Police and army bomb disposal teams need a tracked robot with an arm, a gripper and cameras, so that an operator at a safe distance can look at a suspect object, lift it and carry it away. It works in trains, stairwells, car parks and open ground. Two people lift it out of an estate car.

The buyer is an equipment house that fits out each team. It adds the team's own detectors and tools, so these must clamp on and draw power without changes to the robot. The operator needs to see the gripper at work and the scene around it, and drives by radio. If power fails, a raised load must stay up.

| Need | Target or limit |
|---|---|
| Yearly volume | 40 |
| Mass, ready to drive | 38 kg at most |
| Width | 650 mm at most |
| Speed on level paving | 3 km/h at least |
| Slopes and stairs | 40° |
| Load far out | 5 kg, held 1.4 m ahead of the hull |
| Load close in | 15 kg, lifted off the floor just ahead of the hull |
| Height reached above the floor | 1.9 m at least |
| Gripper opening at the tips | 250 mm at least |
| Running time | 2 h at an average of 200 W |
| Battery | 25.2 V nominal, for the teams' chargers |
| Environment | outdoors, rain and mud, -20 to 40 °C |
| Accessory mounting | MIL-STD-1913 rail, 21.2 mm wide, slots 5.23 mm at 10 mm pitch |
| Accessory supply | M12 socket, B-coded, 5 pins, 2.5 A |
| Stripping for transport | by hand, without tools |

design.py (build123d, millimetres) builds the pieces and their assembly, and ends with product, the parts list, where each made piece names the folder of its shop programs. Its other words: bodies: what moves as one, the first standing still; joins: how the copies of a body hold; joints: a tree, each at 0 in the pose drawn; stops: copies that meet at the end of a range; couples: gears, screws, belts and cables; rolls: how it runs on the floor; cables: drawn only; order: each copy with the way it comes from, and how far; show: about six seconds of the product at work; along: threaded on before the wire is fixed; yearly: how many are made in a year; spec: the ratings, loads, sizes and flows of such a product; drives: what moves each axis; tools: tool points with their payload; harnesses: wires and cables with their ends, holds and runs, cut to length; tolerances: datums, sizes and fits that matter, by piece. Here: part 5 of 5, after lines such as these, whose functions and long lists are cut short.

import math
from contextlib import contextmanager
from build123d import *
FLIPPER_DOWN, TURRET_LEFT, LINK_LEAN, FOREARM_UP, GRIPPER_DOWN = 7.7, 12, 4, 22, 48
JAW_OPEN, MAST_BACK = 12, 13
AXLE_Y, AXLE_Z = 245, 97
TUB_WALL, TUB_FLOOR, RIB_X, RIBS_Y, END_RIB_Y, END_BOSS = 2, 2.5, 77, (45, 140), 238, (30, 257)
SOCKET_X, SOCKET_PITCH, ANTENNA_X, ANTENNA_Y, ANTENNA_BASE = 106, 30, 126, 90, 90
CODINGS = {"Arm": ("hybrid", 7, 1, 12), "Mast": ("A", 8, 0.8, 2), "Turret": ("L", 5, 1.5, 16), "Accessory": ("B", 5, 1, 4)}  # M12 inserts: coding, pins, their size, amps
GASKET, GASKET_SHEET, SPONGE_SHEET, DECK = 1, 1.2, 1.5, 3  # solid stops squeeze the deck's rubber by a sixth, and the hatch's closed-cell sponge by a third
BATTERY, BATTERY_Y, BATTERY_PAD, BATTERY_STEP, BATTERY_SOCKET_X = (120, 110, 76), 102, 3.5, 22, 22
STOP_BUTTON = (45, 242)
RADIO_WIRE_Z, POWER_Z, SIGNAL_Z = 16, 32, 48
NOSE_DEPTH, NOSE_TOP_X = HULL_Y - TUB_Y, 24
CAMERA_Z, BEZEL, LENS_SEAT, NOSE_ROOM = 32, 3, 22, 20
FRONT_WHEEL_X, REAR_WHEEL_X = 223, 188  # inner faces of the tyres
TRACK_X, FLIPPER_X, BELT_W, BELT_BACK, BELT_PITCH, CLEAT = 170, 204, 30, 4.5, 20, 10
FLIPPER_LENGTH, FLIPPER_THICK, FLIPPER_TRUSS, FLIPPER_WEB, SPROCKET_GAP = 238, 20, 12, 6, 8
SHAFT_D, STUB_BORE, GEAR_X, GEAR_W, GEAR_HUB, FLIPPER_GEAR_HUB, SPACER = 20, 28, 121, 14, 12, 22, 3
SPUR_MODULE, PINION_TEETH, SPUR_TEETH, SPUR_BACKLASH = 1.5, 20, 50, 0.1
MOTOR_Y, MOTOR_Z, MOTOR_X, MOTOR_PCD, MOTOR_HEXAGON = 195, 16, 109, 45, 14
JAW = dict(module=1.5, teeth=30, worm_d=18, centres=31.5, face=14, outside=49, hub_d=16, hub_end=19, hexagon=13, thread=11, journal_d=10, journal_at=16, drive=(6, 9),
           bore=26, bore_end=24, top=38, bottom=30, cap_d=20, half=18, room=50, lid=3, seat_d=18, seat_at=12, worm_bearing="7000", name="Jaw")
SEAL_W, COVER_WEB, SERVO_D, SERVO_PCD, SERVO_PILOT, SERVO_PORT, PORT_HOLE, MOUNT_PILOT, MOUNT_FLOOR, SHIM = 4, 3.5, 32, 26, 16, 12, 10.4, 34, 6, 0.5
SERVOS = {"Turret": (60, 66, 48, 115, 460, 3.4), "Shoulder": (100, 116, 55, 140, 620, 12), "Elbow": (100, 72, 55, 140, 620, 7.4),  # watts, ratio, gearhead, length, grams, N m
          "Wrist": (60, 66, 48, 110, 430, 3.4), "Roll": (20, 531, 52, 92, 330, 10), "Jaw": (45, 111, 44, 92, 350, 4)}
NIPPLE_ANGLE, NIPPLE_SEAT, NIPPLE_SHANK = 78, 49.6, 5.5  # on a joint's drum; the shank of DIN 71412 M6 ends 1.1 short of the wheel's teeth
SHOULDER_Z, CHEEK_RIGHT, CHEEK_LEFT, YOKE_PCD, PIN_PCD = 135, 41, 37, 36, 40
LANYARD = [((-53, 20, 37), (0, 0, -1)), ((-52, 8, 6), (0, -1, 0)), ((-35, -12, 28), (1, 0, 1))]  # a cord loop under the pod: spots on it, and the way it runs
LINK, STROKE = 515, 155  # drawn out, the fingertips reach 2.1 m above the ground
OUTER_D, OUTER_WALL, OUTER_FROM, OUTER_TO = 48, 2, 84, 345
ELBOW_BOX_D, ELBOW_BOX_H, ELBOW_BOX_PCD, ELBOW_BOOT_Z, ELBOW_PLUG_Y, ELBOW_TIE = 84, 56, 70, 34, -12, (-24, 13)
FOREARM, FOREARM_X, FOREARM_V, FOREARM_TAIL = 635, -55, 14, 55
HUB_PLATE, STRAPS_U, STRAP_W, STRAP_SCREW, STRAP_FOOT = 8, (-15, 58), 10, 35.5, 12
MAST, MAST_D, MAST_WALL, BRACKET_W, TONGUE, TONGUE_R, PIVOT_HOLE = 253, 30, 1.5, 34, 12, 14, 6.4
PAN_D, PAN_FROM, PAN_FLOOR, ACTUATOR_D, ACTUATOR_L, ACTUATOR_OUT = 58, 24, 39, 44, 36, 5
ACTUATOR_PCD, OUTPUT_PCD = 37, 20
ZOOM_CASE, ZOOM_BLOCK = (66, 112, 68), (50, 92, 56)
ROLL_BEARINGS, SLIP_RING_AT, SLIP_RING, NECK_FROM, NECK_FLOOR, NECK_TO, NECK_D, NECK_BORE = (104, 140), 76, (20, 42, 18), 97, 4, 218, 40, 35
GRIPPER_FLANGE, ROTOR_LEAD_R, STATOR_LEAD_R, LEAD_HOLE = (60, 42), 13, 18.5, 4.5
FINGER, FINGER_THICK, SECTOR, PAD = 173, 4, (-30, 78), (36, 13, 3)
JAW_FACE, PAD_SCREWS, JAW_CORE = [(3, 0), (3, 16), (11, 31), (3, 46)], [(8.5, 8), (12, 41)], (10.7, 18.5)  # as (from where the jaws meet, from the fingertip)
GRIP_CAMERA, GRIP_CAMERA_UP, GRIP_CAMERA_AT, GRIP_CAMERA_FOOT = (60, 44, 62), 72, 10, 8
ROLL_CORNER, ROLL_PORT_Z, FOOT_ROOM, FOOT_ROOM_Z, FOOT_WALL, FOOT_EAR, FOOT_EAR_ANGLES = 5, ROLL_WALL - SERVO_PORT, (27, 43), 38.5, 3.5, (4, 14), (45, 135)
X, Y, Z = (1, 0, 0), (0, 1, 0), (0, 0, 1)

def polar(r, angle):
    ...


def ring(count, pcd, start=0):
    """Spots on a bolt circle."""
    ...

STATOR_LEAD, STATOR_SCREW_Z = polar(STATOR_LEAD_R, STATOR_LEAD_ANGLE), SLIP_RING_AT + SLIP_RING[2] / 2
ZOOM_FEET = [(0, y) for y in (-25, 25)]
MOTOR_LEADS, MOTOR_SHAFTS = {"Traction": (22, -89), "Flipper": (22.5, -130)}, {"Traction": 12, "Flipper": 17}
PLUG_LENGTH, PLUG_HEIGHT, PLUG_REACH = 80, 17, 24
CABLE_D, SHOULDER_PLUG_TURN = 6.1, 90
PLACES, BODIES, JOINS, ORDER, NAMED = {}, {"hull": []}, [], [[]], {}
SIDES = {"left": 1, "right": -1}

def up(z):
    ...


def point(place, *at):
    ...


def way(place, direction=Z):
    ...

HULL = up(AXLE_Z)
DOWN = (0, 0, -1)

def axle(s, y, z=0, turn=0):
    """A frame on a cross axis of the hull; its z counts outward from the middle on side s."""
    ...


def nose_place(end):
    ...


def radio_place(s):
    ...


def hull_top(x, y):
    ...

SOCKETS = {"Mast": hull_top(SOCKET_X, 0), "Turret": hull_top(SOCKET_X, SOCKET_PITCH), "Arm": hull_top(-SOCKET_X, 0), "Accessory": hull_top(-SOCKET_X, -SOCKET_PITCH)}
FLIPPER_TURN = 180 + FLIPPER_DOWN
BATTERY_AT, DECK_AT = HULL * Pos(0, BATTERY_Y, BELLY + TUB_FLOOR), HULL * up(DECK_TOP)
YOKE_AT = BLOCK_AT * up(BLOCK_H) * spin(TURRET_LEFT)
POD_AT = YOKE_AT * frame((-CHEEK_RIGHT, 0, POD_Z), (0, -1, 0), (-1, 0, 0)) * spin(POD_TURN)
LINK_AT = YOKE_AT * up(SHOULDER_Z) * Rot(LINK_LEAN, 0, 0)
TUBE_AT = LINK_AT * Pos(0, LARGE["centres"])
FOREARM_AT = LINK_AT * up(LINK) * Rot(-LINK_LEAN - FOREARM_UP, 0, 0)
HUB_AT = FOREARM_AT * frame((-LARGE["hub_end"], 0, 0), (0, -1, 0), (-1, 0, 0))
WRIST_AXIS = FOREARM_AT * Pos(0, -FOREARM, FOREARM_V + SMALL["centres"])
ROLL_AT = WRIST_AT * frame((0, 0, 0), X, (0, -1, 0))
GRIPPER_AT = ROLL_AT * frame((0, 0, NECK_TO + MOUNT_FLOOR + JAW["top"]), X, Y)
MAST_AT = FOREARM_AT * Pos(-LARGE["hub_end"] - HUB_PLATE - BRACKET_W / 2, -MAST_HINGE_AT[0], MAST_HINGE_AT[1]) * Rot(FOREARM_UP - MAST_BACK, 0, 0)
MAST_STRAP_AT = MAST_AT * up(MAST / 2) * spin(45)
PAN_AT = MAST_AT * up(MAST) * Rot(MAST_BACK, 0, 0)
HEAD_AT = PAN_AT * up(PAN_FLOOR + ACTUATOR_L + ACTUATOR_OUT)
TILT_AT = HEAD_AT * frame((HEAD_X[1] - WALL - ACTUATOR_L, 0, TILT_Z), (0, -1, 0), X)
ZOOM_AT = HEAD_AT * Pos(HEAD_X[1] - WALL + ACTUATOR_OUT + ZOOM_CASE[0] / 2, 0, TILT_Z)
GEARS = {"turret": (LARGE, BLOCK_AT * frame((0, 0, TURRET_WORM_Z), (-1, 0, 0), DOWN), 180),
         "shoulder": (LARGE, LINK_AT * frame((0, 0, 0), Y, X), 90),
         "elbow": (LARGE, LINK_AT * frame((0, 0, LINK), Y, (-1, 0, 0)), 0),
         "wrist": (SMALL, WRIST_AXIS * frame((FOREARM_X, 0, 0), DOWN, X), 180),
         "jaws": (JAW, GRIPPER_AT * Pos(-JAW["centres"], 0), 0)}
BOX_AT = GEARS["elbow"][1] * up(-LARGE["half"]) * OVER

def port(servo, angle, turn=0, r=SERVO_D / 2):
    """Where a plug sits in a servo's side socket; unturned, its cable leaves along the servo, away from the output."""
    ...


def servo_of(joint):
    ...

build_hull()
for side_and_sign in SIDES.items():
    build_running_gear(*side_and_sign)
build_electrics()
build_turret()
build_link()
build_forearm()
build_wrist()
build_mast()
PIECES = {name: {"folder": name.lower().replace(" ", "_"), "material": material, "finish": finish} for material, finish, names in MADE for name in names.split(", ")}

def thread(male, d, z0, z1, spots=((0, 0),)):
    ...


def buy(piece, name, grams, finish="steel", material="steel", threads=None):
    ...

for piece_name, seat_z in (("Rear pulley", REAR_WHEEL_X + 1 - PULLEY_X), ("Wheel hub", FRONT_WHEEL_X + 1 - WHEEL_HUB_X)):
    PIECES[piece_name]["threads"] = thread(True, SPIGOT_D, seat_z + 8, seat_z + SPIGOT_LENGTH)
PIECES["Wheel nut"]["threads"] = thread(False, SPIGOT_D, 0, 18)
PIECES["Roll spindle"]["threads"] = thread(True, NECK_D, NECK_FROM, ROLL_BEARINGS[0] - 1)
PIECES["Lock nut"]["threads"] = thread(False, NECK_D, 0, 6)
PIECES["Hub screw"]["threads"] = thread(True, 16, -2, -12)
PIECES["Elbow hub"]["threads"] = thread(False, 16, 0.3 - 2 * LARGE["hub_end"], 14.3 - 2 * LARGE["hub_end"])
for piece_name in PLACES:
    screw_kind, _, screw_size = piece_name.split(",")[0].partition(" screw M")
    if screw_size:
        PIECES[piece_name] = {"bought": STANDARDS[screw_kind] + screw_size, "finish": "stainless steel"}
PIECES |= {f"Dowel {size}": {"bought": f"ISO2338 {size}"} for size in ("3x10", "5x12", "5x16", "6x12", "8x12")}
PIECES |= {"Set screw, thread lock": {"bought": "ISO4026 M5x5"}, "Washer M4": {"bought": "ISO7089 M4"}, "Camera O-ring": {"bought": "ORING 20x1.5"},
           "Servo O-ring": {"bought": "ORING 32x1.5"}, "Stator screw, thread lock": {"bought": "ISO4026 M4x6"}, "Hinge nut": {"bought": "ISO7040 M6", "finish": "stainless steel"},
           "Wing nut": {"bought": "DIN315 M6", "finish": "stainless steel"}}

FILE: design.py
for ring_name, share in (("inner", 0.35), ("outer", 0.65)):
    PIECES |= {f"Bearing {size} {ring_name}": {"bought": f"BEARING {size}"} for size in ("688", "6004", "6804")}
    buy(f"Bearing 6808 {ring_name}", "ball bearing 6808-2RS 40x52x7", 33 * share)
    buy(f"Bearing 6907 {ring_name}", "ball bearing 6907-2RS 35x55x10", 75 * share)
    buy(f"Bearing 7000 {ring_name}", "angular contact ball bearing 7000 B 10x26x8", 20 * share)
    buy(f"Bearing 7201 {ring_name}", "angular contact ball bearing 7201 B 12x32x10", 37 * share)
    buy(f"Bearing RB5013 {ring_name}", "crossed roller bearing RB5013 50x80x13", 270 * share)
for seal_size, seal_grams in (("20x28x4", 3), ("28x42x7", 12), ("32x40x4", 4), ("35x45x4", 6), ("58x72x4", 12)):
    buy(f"Lip seal {seal_size[:5]}", f"radial shaft lip seal {seal_size} NBR", seal_grams, "black rubber", "rubber NBR")
for cap_size in (17, 20, 26, 35):
    buy(f"End cap {cap_size}", f"end cap seal {cap_size}x4 NBR", cap_size // 5, "black rubber", "rubber NBR")
for washer_size, washer_grams in ((5, 1.5), (6, 2.8), (8, 6)):
    buy(f"Large washer M{washer_size}", f"large washer DIN 9021 M{washer_size} A2", washer_grams, "stainless steel", "stainless steel")
buy("Grease nipple", "grease nipple DIN 71412 A M6", 3, "zinc steel", threads=thread(True, 6, 0, -NIPPLE_SHANK))
buy("Tie mount", "adhesive cable tie mount 14x9", 0.5, "white plastic", "PA6")
buy("Axis grommet", "membrane grommet for a hole of 17", 2, "black rubber", "rubber EPDM")
buy("Key", "parallel key DIN 6885 A 6x6x18", 5)
buy("Gear key", "parallel key DIN 6885 A 6x6x36", 10)
buy("Flipper key", "parallel key DIN 6885 B 6x6x20", 6)
buy("Shim 32", "shim ring DIN 988 22x32, picked from 0.2 to 1", 1.7)
buy("Shim 26", "shim ring DIN 988 19x26, picked from 0.2 to 1", 1)
buy("Jaw bush", "flanged polymer plain bush 16x18x7", 1, "dark grey plastic", "PA6")
buy("Hub grommet", "cable bushing for a hole of 11", 1, "black rubber", "rubber EPDM")
buy("Dog screw", "dog point set screw ISO 4028 M8x12 45H, zinc flake, thread lock", 3, "zinc steel", threads=thread(True, 8, 0, -8))
buy("Telescope pin", "short index plunger M8x1 with pull knob, pin 4, stroke 4, thread lock", 15, "stainless steel", "stainless steel", [{**thread(True, 8, 0, -5)[0], "pitch": 1}])
buy("Nut brake", "nylon-tipped set screw M4x10 A2, thread lock", 0.7, "stainless steel", "stainless steel", thread(True, 4, 0, -10))
buy("Rivet nut", "closed-end rivet nut M4 A2", 2, "stainless steel", "stainless steel", thread(False, 4, GASKET, -10))
for nut_size in (12, 16):
    buy(f"Panel nut M{nut_size}", f"panel lock nut M{nut_size}x1", nut_size / 5, "nickel", "brass", thread(False, nut_size, 0, 3))
buy("Rail screw", "knurled thumb screw DIN 464 M5x12 A2, nylon patch", 15, "stainless steel", "stainless steel", thread(True, 5, 0, -12))
buy("Thumb screw", "knurled thumb screw DIN 464 M4x10 A2, nylon patch", 8, "stainless steel", "stainless steel", thread(True, 4, 0, -10))
buy("Mast knob", "fluted knob 40 with stainless stud M8", 35, "black plastic", "stainless steel", thread(True, 8, -20, 0.5 - BRACKET_W - HUB_PLATE))
buy("Cam lever", "quick-release cam lever with screw M5x20", 30, "aluminium", "aluminium", thread(True, 5, 0, -20))
buy("Hex spacer", "male-female hexagon spacer M3x10 A2", 2, "stainless steel", "stainless steel", thread(True, 3, 0, -6) + thread(False, 3, 10, 3))
buy("Tyre", "lugged tyre 194x72 with foam insert", 380, "#2a2b2d rubber", "rubber NR")
buy("Track", "endless polyurethane timing belt 1380x30, pitch 20, aramid cords, with guide rib and welded cleats", 410, "#d8c27e rubber", "TPU")
buy("Flipper belt", "endless polyurethane timing belt 780x30, pitch 20, aramid cords, with guide rib and welded cleats", 235, "#d8c27e rubber", "TPU")

# Motors: each is a case and an output shaft of one unit
for unit, title, unit_grams in (
        ("Traction motor", "brushless motor 24 V 200 W, output 7.3 N m at 246 rpm, with planetary gearbox 15:1, Hall encoder and brake 1 N m", 1250),
        ("Flipper motor", "brushless motor 24 V 80 W, output 45 N m at 10.5 rpm, with reinforced planetary gearbox 319:1, slip clutch, multi-turn absolute encoder and brake 0.4 N m", 1500)):
    buy(unit, title, unit_grams - 45, "aluminium", threads=thread(False, 5, 0, -10, ring(4, MOTOR_PCD, 45)))
    buy(f"{unit} shaft", title, 45)
PIECES["Traction motor shaft"]["threads"] = thread(False, 6, GEAR_X + GEAR_W - MOTOR_X - 0.3, GEAR_X + GEAR_W - MOTOR_X - 13.3)
for unit, (watts, ratio, _, _, unit_grams, torque) in SERVOS.items():
    title = f"brushless servo gearmotor 32 mm 24 V {watts} W, output {torque} N m, with planetary gearbox {ratio}:1, absolute encoder, brake 0.15 N m and CAN controller, hardened hexagon shaft, IP67"
    buy(f"{unit} servo", title, unit_grams - 15, "aluminium", threads=thread(False, 3, 0, 7, ring(4, SERVO_PCD, 45)))
    buy(f"{unit} servo shaft", title, 15)
HEAD_ACTUATOR = "servo actuator 24 V 8 W 2 N m with worm gearbox, absolute encoder, slip ring and CAN controller"
buy("Head actuator", HEAD_ACTUATOR, 110, "black plastic", "aluminium",
    thread(False, 3, 0, 7, ring(4, ACTUATOR_PCD, 45)) + thread(False, 3, ACTUATOR_L, ACTUATOR_L - 7, ring(4, ACTUATOR_PCD, 45)))
buy("Head actuator output", HEAD_ACTUATOR, 20, "aluminium", "aluminium", thread(False, 3, ACTUATOR_L + ACTUATOR_OUT, ACTUATOR_L + 0.5, ring(4, OUTPUT_PCD, 45)))
buy("Slip ring stator", "through-bore slip ring 20x42x18, 4 ways 10 A", 25, "black plastic", "PBT")
buy("Slip ring rotor", "through-bore slip ring 20x42x18, 4 ways 10 A", 15, "black plastic", "PBT")

buy("Battery strap", "lifting strap with finger loop, polyester webbing 20x1", 3, "black fabric", "fabric")
buy("Mast strap", "hook-and-loop strap 20 wide", 2, "black fabric", "fabric")
buy("Battery", "lithium-ion battery pack 7S3P of 21700 cells, 25.2 V 17.4 Ah 438 Wh with BMS protection, fuse and thermistor", 1900, "#27406b plastic", "ABS")
buy("Radio", "radio module 12 V 4 W for video and telemetry, SMA socket for an outside antenna", 120, "aluminium", "aluminium")
buy("Antenna base", "spring base for a whip antenna, M16x1 with SMA socket", 70, "black plastic", "PA6", thread(True, 16, 0, -8) + thread(True, 8, ANTENNA_BASE, ANTENNA_BASE + 8))
buy("Antenna", "whip antenna, M8", 40, "black plastic", "PA6", thread(False, 8, 0, 10))
buy("Main switch", "sealed latching push switch M16x1, 36 V 5 A, IP67", 20, "#1b62b0 plastic", "PA6", thread(True, 16, 0, -8))
buy("Stop button", "emergency stop button M16x1, one opener 30 V 3 A, IP67", 25, "red plastic", "PA6", thread(True, 16, 0, -8))
buy("Vent", "membrane vent plug M16x1", 5, "black plastic", "PA6", thread(True, 16, 0, -7))
buy("Pod vent", "membrane vent plug M5", 2, "stainless steel", "stainless steel", thread(True, 5, 0, -4))
buy("Drive camera", "day and night camera module 12 V 1 W, sealed 20 mm barrel", 22, "dark grey plastic", "aluminium")
buy("Gripper camera", "camera module 24 V 2 W with two LED lamps and two bus outlets", 45, "black plastic", "ABS")
buy("Zoom camera", "block camera, 33x zoom, 24 V 4 W", 260, "dark grey plastic", "aluminium", thread(False, 3, -ZOOM_BLOCK[2] / 2, 6 - ZOOM_BLOCK[2] / 2, ZOOM_FEET))
buy("Lamp lens", "LED collimator lens 20x7", 2.5, "clear", "acrylic")
buy("Flood lens", "LED flood lens 26x8", 5, "clear", "acrylic")
buy("Camera window", "optical glass window 50x2", 10, "clear", "glass")
for outlet_name, (coding, pin_count, _, pin_amps) in CODINGS.items():  # no plug goes into another's socket
    insert = f"{coding}-coded, screened, {pin_count} pins, power pins {pin_amps} A"
    buy(f"{outlet_name} panel socket", f"M12 panel socket, {insert}", 15, "nickel", "brass", thread(True, 12, 0, -8) + thread(True, 12, 5, 14))
    if f"{outlet_name} plug" in PLACES:
        buy(f"{outlet_name} plug", f"M12 straight plug, {insert}", 25, "black plastic", "TPU", thread(False, 12, 5, 14))
buy("Socket cap", "M12 sealing cap", 3, "black plastic", "PA6", thread(False, 12, 5, 14))
buy("Servo plug", "angled push-pull plug, screened, IP67, 7 pins, power pins 8 A", 10, "black plastic", "brass")
buy("Cable gland", "cable gland M12x1 for cable 6, IP68", 10, "nickel", "brass", thread(True, 12, 0, -7))
buy("Cable boot", "strain relief grommet for cable 6 in a hole of 9", 1, "black rubber", "rubber EPDM")

# ---------------------------------------------------------------- joints and drives
JOINTS, COUPLES, DRIVES = [], [], []


def hinge(name, on, moves, place, axis=Z, **more):
    JOINTS.append({"name": name, "type": "hinge", "on": on, "moves": moves, "at": point(place), "axis": way(place, axis), **more})


def powered(joint, rated, peak, speed, brake=True):
    DRIVES.append({"joint": joint, "by": NAMED[joint], "rated": rated, "peak": peak, "speed": speed, "brake": brake})


def spur_stage(joint, s, end):
    hinge(f"{joint} pinion", "hull", f"{joint} pinion", axle(1, end * MOTOR_Y, MOTOR_Z) * up(s * MOTOR_X))
    COUPLES.append({"follows": f"{joint} pinion", "drive": joint, "ratio": -SPUR_TEETH / PINION_TEETH, "between": [NAMED[f"{joint} pinion"], NAMED[f"{joint} gear"]]})


def worm_stage(joint, on, hand=1):
    g, place, _ = GEARS[joint]
    hinge(f"{joint} worm", on, f"{joint} worm", place * Pos(g["centres"], 0), Y)
    COUPLES.append({"follows": f"{joint} worm", "drive": joint, "ratio": hand * g["teeth"], "between": [NAMED[f"{joint} worm"], NAMED[f"{joint} wheel"]]})


def side_joints(side, s, n):
    drive, idler, tip, wheel = (f"{side} {name}" for name in ("drive", "front pulley", "tip roller", "front wheel"))
    hinge(drive, "hull", drive, axle(1, AXLE_Y) * up(s * TRACK_X))
    spur_stage(drive, s, 1)
    powered(drive, 18, 40, 590)
    hinge(idler, "hull", idler, axle(1, -AXLE_Y) * up(s * TRACK_X))
    hinge(tip, "flippers", tip, axle(1, -AXLE_Y, turn=FLIPPER_TURN) * Pos(FLIPPER_LENGTH, 0, s * FLIPPER_X))
    hinge(wheel, "flippers", wheel, axle(1, -AXLE_Y) * up(s * FRONT_WHEEL_X))
    COUPLES.extend([{"follows": idler, "drive": drive, "between": [f"Front pulley-{n}", f"Rear pulley-{n}"], "belt": f"Track-{n}"},
                    {"follows": tip, "drive": idler, "between": [f"Tip roller-{2 * n - 1}", f"Front pulley-{n}"], "belt": f"Flipper belt-{n}"},
                    {"follows": wheel, "drive": tip, "between": [f"Wheel hub-{n}", f"Tip roller-{2 * n}"], "belt": f"Flipper belt-{n}"}])


hinge("flippers", "hull", "flippers", axle(1, -AXLE_Y), range=[-150, 60])
spur_stage("flippers", 1, -1)
powered("flippers", 110, 145, 25)
side_joints("left", 1, 1)
side_joints("right", -1, 2)
hinge("turret", "hull", "turret", YOKE_AT, range=[-180 - TURRET_LEFT, 180 - TURRET_LEFT])
worm_stage("turret", "hull")
powered("turret", 50, 100, 25)
hinge("shoulder", "turret", "link", LINK_AT, X, range=[-90 - LINK_LEAN, 90])
worm_stage("shoulder", "link")
powered("shoulder", 190, 250, 11)
JOINTS.append({"name": "telescope", "type": "slide", "on": "link", "moves": "upper link", "at": point(TUBE_AT, 0, 0, OUTER_TO), "axis": way(TUBE_AT),
               "range": [0, STROKE], "holds_by": ["Clamp collar-1", "Inner tube-1"]})
hinge("elbow", "upper link", "forearm", FOREARM_AT, X, range=[-80, 110])
worm_stage("elbow", "upper link")
powered("elbow", 110, 200, 18)

hinge("wrist", "forearm", "wrist", WRIST_AXIS * Pos(FOREARM_X, 0), X, range=[-95 - FOREARM_UP - GRIPPER_DOWN, 100 - FOREARM_UP - GRIPPER_DOWN])
worm_stage("wrist", "forearm", -1)
powered("wrist", 45, 70, 25)
hinge("wrist roll", "wrist", "gripper", ROLL_AT * up(ROLL_BEARINGS[1]))
powered("wrist roll", 10, 14, 60)
hinge("jaws", "gripper", "jaws", GEARS["jaws"][1], DOWN, range=[-JAW_OPEN, 60 - JAW_OPEN])
worm_stage("jaws", "gripper")
powered("jaws", 48, 64, 15)  # 4 N m through 30:1, of which the greased worm passes on 40%
hinge("second jaw", "gripper", "second jaw", GRIPPER_AT * Pos(JAW["centres"], 0), range=[-JAW_OPEN, 60 - JAW_OPEN])
COUPLES.append({"follows": "second jaw", "drive": "jaws worm", "ratio": 1 / JAW["teeth"], "between": [NAMED["second jaw wheel"], NAMED["jaws worm"]]})
hinge("mast", "forearm", "mast", MAST_AT, X, range=[-22, 51], holds_by=["Mast clevis-1", "Mast bracket-1"])
hinge("mast top", "mast", "pan base", PAN_AT, X, range=[-26 - MAST_BACK, 26 - MAST_BACK], holds_by=["Mast clevis-2", "Pan base-1"])
hinge("pan", "pan base", "head", HEAD_AT)
powered("pan", 2, 3, 60, brake=False)  # the worm gears of pan and tilt lock themselves
hinge("tilt", "head", "zoom camera", TILT_AT * up(ACTUATOR_L), range=[-80, 60])
powered("tilt", 2, 3, 60, brake=False)

# ---------------------------------------------------------------- wiring
# Rails
#   BAT   battery, 25.2 V, fuse 25 A on the drive board
#   VSW   BAT through a slow fuse of 4 A in a holder and the main switch, 2.6 A in all: control board and the drive board's own supplies
#   VMAST VSW through an electronic breaker of 1.4 A, which resets itself: mast camera
#   STOP  VSW through the stop button: the relay's coil, the three hull brakes, the precharge of VM and the enabling of the breakers, 0.8 A
#   VM    BAT through the relay, 25 A: three bridges of 30 A peak
#   VARM  VM through an electronic breaker of 7.8 A, which resets itself: five arm servos, whose brakes close when it falls, and the gripper camera;
#         the controller reads its shunt, and slows the axes so that their sum stays under 7 A
#   VTURRET, VACC  VM through breakers of 4.7 and 3.1 A: the turret servo; the accessory socket, dead until it is enabled, whose bus also takes a fibre reel
#   +12V  converter on the control board, 3 A: radios, driving cameras, lamps
# Loads
#   traction and flipper motors: bridges L, R and F; their Hall encoders and brakes: the socket beside each bridge; harnesses "... motor"
#   turret servo: own driver, by "Turret socket" and "Turret"
#   shoulder, elbow, wrist, roll and jaw servos: own drivers on the CAN bus, chained from "Arm socket" to "Jaws", through the slip ring
#   pan, tilt and zoom camera: "Mast socket", "Mast", "Tilt" and "Zoom camera"; stop button: "Rear"
#   no lead fits another outlet of the drive board: arm Micro-Fit 2x3, turret Micro-Fit 2x2, mast Nano-Fit 2x3, accessory Nano-Fit 2x2, control Micro-Fit 2x4
#   the video signals of gripper and mast run on twisted pairs of their own to differential receivers; jaw servo and tilt actuator end the bus with 120 ohms
#   the screens' drain wires have a pin in every plug; the M12 sockets strap it to the hull, and it meets GND once, on the junction board
HARNESSES = []
AHEAD = (0, -1, 0)
BOARDS_IN = "Antenna-2"
BUS_PIN_AMPS = 8.5  # Micro-Fit 3.0 with two loaded contacts on AWG18


def harness(name, after, ends, holds, runs, **leads):
    HARNESSES.append({"name": name, **({"after": after} if after else {}), "ends": ends, "holds": holds, "runs": runs, **leads})


def end(on, by, place, at=(), out=Z, row=X, **more):
    return {"on": on, "by": by, "at": point(place, *at), "out": way(place, out), "row": way(place, row), **more}


def on_board(board, ref, **more):
    return {"board": board, "ref": ref, "keyed": "by the length of its lead, and a label", **more}


def servo_plug(name, joint):
    plug, place = NAMED[name]
    return end(NAMED[joint][0], "push-pull 7", place, (PLUG_REACH, 0, PLUG_HEIGHT), X, Y, drawn=plug, amps=8, mm2=0.85, fitted_in_place=True)


def hull_plug(name):
    plug, (coding, pins, _, amps) = NAMED[f"{name} plug"], CODINGS[name]
    return end(NAMED[f"{name} socket"], f"M12 {pins}", SOCKETS[name], (0, 0, PLUG_LENGTH), drawn=plug, after=plug, amps=amps, mm2=0.85 if amps > 2 else 0.5, keyed=f"by its {coding}-coded insert")


def boot(name):
    copy, place = NAMED[name]
    return {"by": copy, "at": point(place, 0, 0, 3), "along": way(place)}


def tie(copy, place, at, along=Z):
    return {"tie": copy, "at": point(place, *at), "along": way(place, along)}


def wall_tie(s, y, z, bundle):
    return tie(*NAMED[s, y, z], (0, 0, 4.2 + bundle / 2), Y)


def bus(rail, video):
    """Net, colour and amps of the six pins that every plug of the bus has."""
    amps = {"VARM": 7, "VTURRET": 3.7, "VMAST": 1}.get(rail, 3)
    return [(rail, "red", amps), ("CANH", "white", 0.05), (video, "yellow", 0.02), ("GND", "black", amps), ("CANL", "blue", 0.05), (video and f"{video}_N", "grey", 0.02)]


# The pins of those six and of two screens, on a round plug and on a Micro-Fit 2x4; and where a plug without video has the other four
ROUND, EIGHT_WAY, FOUR_PINS = "1 2 3 4 5 6 7 7".split(), "1 2 3 5 6 7 4 8".split(), {1: 1, 2: 2, 4: 3, 5: 4}
DRAINS = [("SCREEN", "bare", 0)] * 2


def bus_cable(rail="VARM", video="VIDEO_ARM", b=ROUND):
    power = 0.75 if rail == "VARM" else 0.5
    cores = [[net, ROUND[k], b[k], f"{colour} {power if amps > 0.5 else 0.14} mm2", amps] for k, (net, colour, amps) in enumerate(bus(rail, video) + DRAINS)]
    return [{"kind": f"2x{power}+4x0.14 screened robot cable, PUR, twisted pairs with drain wires", "d": CABLE_D, "from": "a", "to": "b", "cores": cores}]


def joint_leads():
    """What twists in the hollow axis of shoulder or elbow: two supply wires, and a thin screened pair each for the bus and the video."""
    cores = [[net, EIGHT_WAY[k], ROUND[k], colour, amps] for k, (net, colour, amps) in enumerate(bus("VARM", "VIDEO_ARM") + DRAINS)]
    return {"wires": [[net, f"a.{a}", f"b.{b}", f"AWG18 PTFE {colour}", amps] for net, a, b, colour, amps in cores if amps > 0.5],
            "cables": [{"kind": "2x0.08 screened twisted pair, PTFE robot cable", "d": 2, "from": "a", "to": "b", "cores": [cores[k], cores[k + 3], cores[k + 5]]} for k in (1, 2)]}


def bus_wires(power="AWG18", signal="AWG26", rail="VARM", video="VIDEO_ARM", most=7, four_pins=""):
    """four_pins names the ends whose plugs have no places for the video."""
    return [[net, *(f"{e}.{FOUR_PINS[k] if e in four_pins else k}" for e in "ab"), f"{power if amps > 0.5 else signal} PTFE {colour}", min(amps, most)]
            for k, (net, colour, amps) in enumerate(bus(rail, video), 1) if net]


def wires(a, b, nets, size, amps, colours="red black yellow green blue orange brown violet"):
    return [[net, f"{a}.{k}", f"{b}.{k}", f"{size} {colour}", amps] for k, (net, colour) in enumerate(zip(nets.split(), colours.split()), 1) if net != "-"]


def in_hull(*spots):
    return [point(HULL, *spot) for spot in spots]


def wire_motor(drive, kind, m, refs, holds, trunk, tails):
    place, (y, z) = PLACES[f"{kind} motor"][m == "R"], MOTOR_LEADS[kind]
    phases = wires("motor", "power", f"{m}U {m}W - {m}V", "AWG16 silicone", 4 if m == "F" else 10, "yellow blue - green")
    signals = wires("motor", "hall", f"+5V GND HALL_{m}U HALL_{m}V HALL_{m}W STOP BRAKE_{m}_N" + " ANGLE" * (m == "F"), "AWG26 PTFE", 0.25)
    for brake_lead in signals[5:7]:  # they hang on the fuse of 4 A
        brake_lead[3] = brake_lead[3].replace("AWG26", "AWG24")
    for k, wire in enumerate(phases + signals, 1):
        wire[1] = f"motor.{k}"
    outlet = ((5, y + 2, z), X, Z) if m == "F" else ((0, y + 5.5, z - 5), Y, X)
    ends = {"motor": end(NAMED[drive][0], "mould", place, *outlet), "power": on_board("Drive board-1", refs[0]), "hall": on_board("Drive board-1", refs[1])}
    harness(f"{drive.split()[0].capitalize()} motor", BOARDS_IN, ends, holds, [["motor", *trunk, "fork"], ["fork", *tails[0], "power"], ["fork", *tails[1], "hall"]], wires=phases + signals)


def wire_hull():
    harness("Battery", BOARDS_IN, {"a": end("Battery-1", "XT60", BATTERY_AT, (BATTERY_SOCKET_X, BATTERY_STEP - BATTERY[1] / 2, BATTERY[2] - 14), AHEAD, after="Battery-1"), "b": on_board("Drive board-1", "J1")},
            {}, [["a", 165, *in_hull((20, 20, 46), (25, -35, 46), (50, -40, 46)), "b"]], wires=wires("a", "b", "GND BAT", "AWG12 silicone", 25, "black red"))
    for (side, s), refs in zip(SIDES.items(), (("J12", "J13"), ("J8", "J9"))):
        holds = {"rear": wall_tie(s, RIBS_Y[1], POWER_Z, 7), "fork": wall_tie(s, RIBS_Y[0], POWER_Z, 7)}
        wire_motor(f"{side} drive", "Traction", side[0].upper(), refs, holds, [105, point(HULL, s * 45, MOTOR_Y - 3, 52), "rear", 100], ([43], [45 if s > 0 else 70]))
    holds = {"front": wall_tie(-1, -RIBS_Y[1], POWER_Z, 7), "fork": {"at": point(HULL, 0, -15, 40), "along": Y}}
    wire_motor("flippers", "Flipper", "F", ("J10", "J11"), holds, [80, "front", 150], ([47], [65]))
    ends = {"a": on_board("Drive board-1", "J6"), "b": on_board("Control board-1", "J1")}
    harness("Control link", BOARDS_IN, ends, {}, [{"via": ["a", 75, "b"], "cover": "twisted"}],
            wires=wires("a", "b", "VSW CANH VIDEO_ARM VIDEO_MAST GND CANL VIDEO_ARM_N VIDEO_MAST_N", "AWG24 PTFE", 1, "red white yellow green black blue grey brown"))
    # what starts inside a side housing is plugged and led through the cable window while that cover is still off
    for name, ref, rail, video, length, way_in in (("Mast", "J7", "VMAST", "VIDEO_MAST", 145, ((88, -6, 28), (76, -25, 34), (55, -62, 36))),
                                                   ("Arm", "J4", "VARM", "VIDEO_ARM", 145, ((-88, -2, 26), (-76, -25, 34), (-55, -62, 36))),
                                                   ("Turret", "J5", "VTURRET", None, 215, ((100, 20, 30), (88, 6, 36), (45, -15, 30), (-10, -60, 40))),
                                                   ("Accessory", "J14", "VACC", None, 200, ((-102, -20, 30), (-88, -6, 38), (-45, -22, 36), (4, -60, 42)))):
        outlet = on_board("Drive board-1", ref, keyed="by its series and its number of pins", after=BOARDS_IN, **({"amps": BUS_PIN_AMPS} if rail == "VARM" else {}))
        ends = {"a": end(NAMED[f"{name} socket"], "mould", SOCKETS[name], (0, 0, -8), DOWN), "b": outlet}
        harness(f"{name} socket", f"Radio-{1 + (way_in[0][0] < 0)}", ends, {}, [{"via": ["a", length, *in_hull(*way_in), "b"], "cover": "twisted"}],
                wires=bus_wires("AWG18" if rail == "VARM" else "AWG20", rail=rail, video=video, four_pins="" if video else "ab"))
    ends = {"a": end("Main switch-1", "lead", hull_top(-ANTENNA_X, -ANTENNA_Y), (0, 0, -22), DOWN), "b": on_board("Drive board-1", "J2", after=BOARDS_IN)}
    holds = {"rib": wall_tie(-1, -RIBS_Y[0], SIGNAL_Z, 2) | {"after": BOARDS_IN}}
    harness("Main switch", "Radio-2", ends, holds, [{"via": ["a", 160, *in_hull((-120, -60, 18), (-104, -14, 26), (-86, -10, 34)), "rib", 60, "b"], "cover": "twisted"}],
            wires=wires("a", "b", "VKEY VSW", "AWG22 PTFE", 2.6))
    for name, s, ref, nets in (("Video", 1, "J3", "+12V GND VIDEO GND"), ("Telemetry", -1, "J2", "+12V GND RADIO_TX RADIO_RX")):
        radio, n = radio_place(s), 1 + (s < 0)
        ends = {"a": end(f"Radio-{n}", "JST GH 4", radio, (-s * 37.5, 16, 10), (-s, 0, 0), Y), "b": on_board("Control board-1", ref, after=BOARDS_IN)}
        holds, way_in = {"rib": wall_tie(s, -RIBS_Y[0], RADIO_WIRE_Z, 2.2) | {"after": BOARDS_IN}}, in_hull((s * 100, 20, 16), (s * 87, 3, 22), (s * 78, -20, 20))
        harness(f"{name} radio", f"Radio-{n}", ends, holds, [{"via": ["a", 110, *way_in, "rib", 90, "b"], "cover": "twisted"}], wires=wires("a", "b", nets, "AWG26 PTFE", 0.35))
        ends = {"a": end(f"Radio-{n}", "SMA", radio, (s * 37.5, 14, 10), (s, 0, 0), Y), "b": end(f"Antenna base-{n}", "SMA", hull_top(s * ANTENNA_X, ANTENNA_Y), (0, 0, -8), DOWN)}
        harness(f"{name} antenna", f"Radio-{n}", ends, {}, [["a", 140, *in_hull((s * 117, 159, 5), (s * 132, 144, 0), (s * 129, 104, 2)), "b"]],
                cables=[{"kind": "RG178 coax", "d": 1.8, "from": "a", "to": "b"}])
    for name, n, refs in (("Front", 1, ("J4", "J5")), ("Rear", 2, ("J6", "J7"))):
        ends = {"camera": end(f"Drive camera-{n}", "lead", nose_place(2 * n - 3), (0, CAMERA_Z, NOSE_DEPTH - BEZEL - 32), DOWN), "lamps": on_board(f"Lamp board-{n}", "J1"),
                "video": on_board("Control board-1", refs[0]), "light": on_board("Control board-1", refs[1])}
        leads = wires("camera", "video", f"+12V GND VIDEO_{name.upper()}", "AWG26 PTFE", 0.1) + wires("lamps", "light", f"+12V LAMP_N>{name.upper()}_LAMP_N", "AWG26 PTFE", 0.2)
        if name == "Front":
            holds = {"nose": {"at": point(HULL, -8, -235, 40), "along": Y}, "fork": wall_tie(-1, -RIBS_Y[1], SIGNAL_Z, 2.4)}
            runs = [["camera", 34, "nose"], ["lamps", 55, "nose"], ["nose", 125, point(HULL, -40, -MOTOR_Y, SIGNAL_Z), "fork"], ["fork", 135, "video"], ["fork", 85, "light"]]
        else:
            ends |= {"button": end("Stop button-1", "lead", DECK_AT, (*STOP_BUTTON, -24), DOWN), "stop": on_board("Drive board-1", "J3")}
            leads += wires("button", "stop", "VSW - STOP", "AWG24 PTFE", 0.8, "red - orange")
            holds = {"nose": {"at": point(HULL, 66, 225, 44), "along": Y}} | {k: wall_tie(1, y, SIGNAL_Z, 3) for k, y in (("rear", RIBS_Y[1]), ("middle", RIBS_Y[0]), ("fork", -RIBS_Y[0]))}
            runs = [["camera", 105, *in_hull((30, 252, 24), (62, 248, 32)), "nose"], ["lamps", 110, *in_hull((30, 250, 16), (62, 246, 28)), "nose"], ["button", 35, "nose"],
                    ["nose", 90, "rear", 100, "middle", 95, "fork"], ["fork", 85, "video"], ["fork", 95, "light"], ["fork", 75, "stop"]]
        harness(name, BOARDS_IN, ends, holds, runs, wires=leads)


def on_tube(copy, d, angle, z):
    return tie(copy, TUBE_AT, (*polar((d + CABLE_D) / 2 + 0.1, angle), z))


def wire_arm():
    cores = [[net, str(FOUR_PINS[k]), str(k), colour, amps] for k, (net, colour, amps) in enumerate(bus("VTURRET", None), 1) if net] + [["SCREEN", "5", ROUND[-1], "bare", 0]]
    harness("Turret", NAMED["turret in"][0], {"a": hull_plug("Turret"), "b": servo_plug("turret in", "turret")}, {"boot": boot("pedestal") | {"after": "@pedestal cover"}},
            [["a", 185, [90, 22, 280], [30, -10, 285], "boot", 75, "b"]], cables=[{"kind": "4x0.5 screened robot cable, PUR, twisted pairs", "d": CABLE_D, "from": "a", "to": "b", "cores": cores}])
    harness("Arm", NAMED["Arm plug"], {"a": hull_plug("Arm"), "b": on_board("Junction board-1", "J1", amps=BUS_PIN_AMPS, fitted_in_place=True)}, {"boot": boot("pod")},
            [["a", 490, [-112, 16, 330], [-90, -10, 405], [-72, -80, 380], "boot", 13.2, "b"]], cables=bus_cable(b=EIGHT_WAY))
    harness("Shoulder", NAMED["shoulder in"][0], {"a": on_board("Junction board-1", "J2", amps=BUS_PIN_AMPS, fitted_in_place=True), "b": servo_plug("shoulder in", "shoulder")}, {"axis": boot("pin")},
            [{"via": ["a", 92, point(POD_AT, 27, 0, 1), point(YOKE_AT, 7 - CHEEK_RIGHT, -6, 107), point(YOKE_AT, 8.5 - CHEEK_RIGHT, 0, SHOULDER_Z - 11), "axis"], "cover": "grey sleeve"},
             {"via": ["axis", 155, point(LINK_AT, -85, 5, 15), point(LINK_AT, -75, 15, 60), "b"], "cover": "grey sleeve"}], **joint_leads())
    holds = {"low": on_tube("Outer tube-1", OUTER_D, 140, 165)}
    harness("Elbow", NAMED["elbow out"][0], {"a": servo_plug("shoulder out", "shoulder"), "b": servo_plug("elbow in", "elbow")}, holds,
            [["a", 75, "low", 450, point(TUBE_AT, -25, 75, 235), point(TUBE_AT, 5, 160, 290), point(TUBE_AT, 0, 90, 345), "b"]], cables=bus_cable())
    pair = [end("Elbow box-1", "Micro-Fit 2x4", BOX_AT, (0, ELBOW_PLUG_Y, ELBOW_BOOT_Z), out, amps=BUS_PIN_AMPS, fitted_in_place=True, mates=mate) for out, mate in ((AHEAD, "Wrist.a"), (Y, "Elbow box.b"))]
    harness("Elbow box", "@elbow box", {"a": servo_plug("elbow out", "elbow"), "b": pair[0]}, {"boot": boot("elbow box")},
            [["a", 170, point(LINK_AT, 48, 25, LINK - 140), "boot", 25.2, "b"]], cables=bus_cable(b=EIGHT_WAY))
    saddle = tie("Elbow box-1", BOX_AT, (*ELBOW_TIE, ELBOW_BOOT_Z), AHEAD)
    harness("Wrist", NAMED["straps"], {"a": pair[1], "b": end(NAMED["wrist"][0], "mould", servo_of("wrist"), (0, 0, SERVOS["Wrist"][3]))}, {"saddle": saddle},
            [{"via": ["a", 57, point(BOX_AT, -10, 28, ELBOW_BOOT_Z), "saddle", 615, point(HUB_AT, 0, 0, -62), point(HUB_AT), point(HUB_AT, 30, 10, 34), point(HUB_AT, 250, FOREARM_V, 28), "b"],
              "cover": "sleeve"}], **joint_leads())
    camera = ROLL_AT * Pos(0, GRIP_CAMERA_UP, GRIP_CAMERA_AT + GRIP_CAMERA[2] - 33)
    harness("Gripper camera", "@gripper camera", {"a": servo_plug("wrist out", "wrist"), "b": end("Gripper camera-1", "mould", camera, out=DOWN)}, {"boot": boot("gripper camera") | {"after": "@gripper camera back"}},
            [["a", 400, point(ROLL_AT, -10, -35, -120), point(ROLL_AT, 0, 45, -115), "boot", 32, "b"]], cables=bus_cable())
    outlets = [end("Gripper camera-1", f"Micro-Fit 2x{ways}", camera, (x, -10, 0), DOWN, amps=BUS_PIN_AMPS, after="@gripper camera", fitted_in_place=True) for x, ways in ((-5, 3), (9, 2))]
    harness("Roll", NAMED["roll in"][0], {"a": outlets[0], "b": servo_plug("roll in", "wrist roll")}, {},
            [{"via": ["a", 55, point(ROLL_AT, -3, 47, 19), "b"], "cover": "twisted"}], wires=bus_wires(video=None, most=1))
    stator = end("Slip ring stator-1", "mould", ROLL_AT, (*STATOR_LEAD, SLIP_RING_AT), DOWN)
    harness("Slip ring", "Slip ring stator-1", {"a": outlets[1], "b": stator}, {},
            [{"via": ["a", 105, point(ROLL_AT, 9, 45, 20), point(ROLL_AT, 10, 26, 36), point(ROLL_AT, *STATOR_LEAD, ROLL_PORT_Z), "b"], "cover": "twisted"}],
            wires=bus_wires(video=None, most=2.1, four_pins="a"))
    rotor = end("Slip ring rotor-1", "mould", ROLL_AT, (0, ROTOR_LEAD_R, SLIP_RING_AT + SLIP_RING[2]))
    socket = end(NAMED["jaws"][0], "Micro-Fit 2x3", ROLL_AT, (0, 0, NECK_TO - SERVOS["Jaw"][3]), DOWN, amps=BUS_PIN_AMPS, fitted_in_place=True)
    coil = [point(ROLL_AT, *polar(ROTOR_LEAD_R, 90 + 90 * k), NECK_FROM + NECK_FLOOR + z) for k, z in enumerate((2, 16, 20, 17, 13, 9, 5))]
    harness("Jaws", "@roll unit", {"a": rotor, "b": socket}, {}, [["a", 160, *coil, "b"]], wires=bus_wires(video=None, most=2.1))  # it is plugged outside the neck, and coils up behind the servo
    holds = {"low": on_tube("Outer tube-1", OUTER_D, 60, 150), "high": on_tube("Elbow socket-1", OUTER_D, 55, LINK - 108),
             "mast": {"by": "Mast strap-1", "at": point(MAST_STRAP_AT, (MAST_D + CABLE_D) / 2, 0, 0), "along": way(MAST_AT)}}
    harness("Mast", None, {"a": hull_plug("Mast"), "b": servo_plug("head in", "pan")}, holds,
            [["a", 560, [130, -35, 335], [165, -100, 410], [80, -95, 440], "low", 460, point(TUBE_AT, 30, 100, 215), point(TUBE_AT, 45, 155, 280), point(TUBE_AT, 30, 70, 340), "high",
              525, point(LINK_AT, 12, 125, LINK - 10), point(LINK_AT, 0, 70, LINK + 105), "mast", 190, "b"]], cables=bus_cable("VMAST", "VIDEO_MAST"))
    head = bus_wires("AWG24", "AWG28", "VMAST", "VIDEO_MAST")
    harness("Tilt", "Zoom case-1", {"a": end(NAMED["pan"][1], "mould", HEAD_AT), "b": end(NAMED["tilt"][0], "JST PA 6", port(TILT_AT, 90, 0, ACTUATOR_D / 2))}, {},
            [{"via": ["a", 125, point(HEAD_AT, -8, 0, 26), point(HEAD_AT, -40, 0, 55), "b"], "cover": "twisted"}], wires=head)
    harness("Zoom camera", "Zoom case-1", {"a": end(NAMED["tilt"][1], "mould", TILT_AT, (0, 0, ACTUATOR_L + ACTUATOR_OUT)),
                                              "b": end("Zoom camera-1", "JST PA 6", ZOOM_AT, (10, ZOOM_BLOCK[1] - ZOOM_CASE[1] / 2 + 1, 0), Y, Z)}, {},
            [{"via": ["a", 105, point(ZOOM_AT, -14, 12, 0), point(ZOOM_AT, -20, 42, 6), point(ZOOM_AT, 0, 48, 12), "b"], "cover": "twisted"}], wires=head)  # it reaches 40 beyond the case's mouth


wire_hull()
wire_arm()

product = {
    "name": "Tracked bomb disposal robot with arm and gripper",
    "yearly": 40,
    "pieces": PIECES,
    "bodies": BODIES,
    "joins": JOINS,
    "joints": JOINTS,
    "couples": COUPLES,
    "drives": DRIVES,
    "stops": [{"joint": "telescope", "at": at, "between": ["Inner tube-1", "Dog screw-1"]} for at in (0, STROKE)],
    "rolls": {"along": [0, -1, 0], "wheels": [[f"{side} {wheel}", NAMED[f"{side} {wheel} tyre"]] for side in SIDES for wheel in ("drive", "front wheel")]},
    # 5 kg far out only ahead, with the telescope pushed in and on lowered flippers; the pedestal can be clamped up to 80 further back on its rails; 15 kg close to the hull
    "tools": [{"on": "Gripper case-1", "at": point(GRIPPER_AT, 0, JAW_FACE[2][1] - FINGER, 0), "payload_kg": 5}],
    "tolerances": {"together": [["Forearm tube", "Elbow hub"]]},  # strapped up on the bench, and reamed for the dowels from the back of the plate
    "harnesses": HARNESSES,
    "cables": [{"d": 1.5, "finish": "black rubber", "through": [["turret", point(YOKE_AT, *at), way(YOKE_AT, along)] for at, along in LANYARD]}],
    "order": ORDER[0],
    "show": [{"move": {"roll": 250, "flippers": -50, "jaws": 35, "pan": 30}, "seconds": 1.5},
             {"move": {"flippers": 0, "turret": -25, "shoulder": 35, "elbow": 25, "wrist": -45, "pan": 0, "tilt": -25}, "seconds": 1.5},
             {"move": {"jaws": -8}, "seconds": 0.7},
             {"move": {"turret": 40, "shoulder": -25, "elbow": 35, "wrist": -70, "wrist roll": 180, "tilt": 15}, "seconds": 1.5},
             {"move": {"roll": 0}, "seconds": 1}],
    "spec": {"grams": 38000, "volts": 25.2, "watts": 200, "run_hours": 2, "use": "outdoor", "size": [590, None, None]},
}
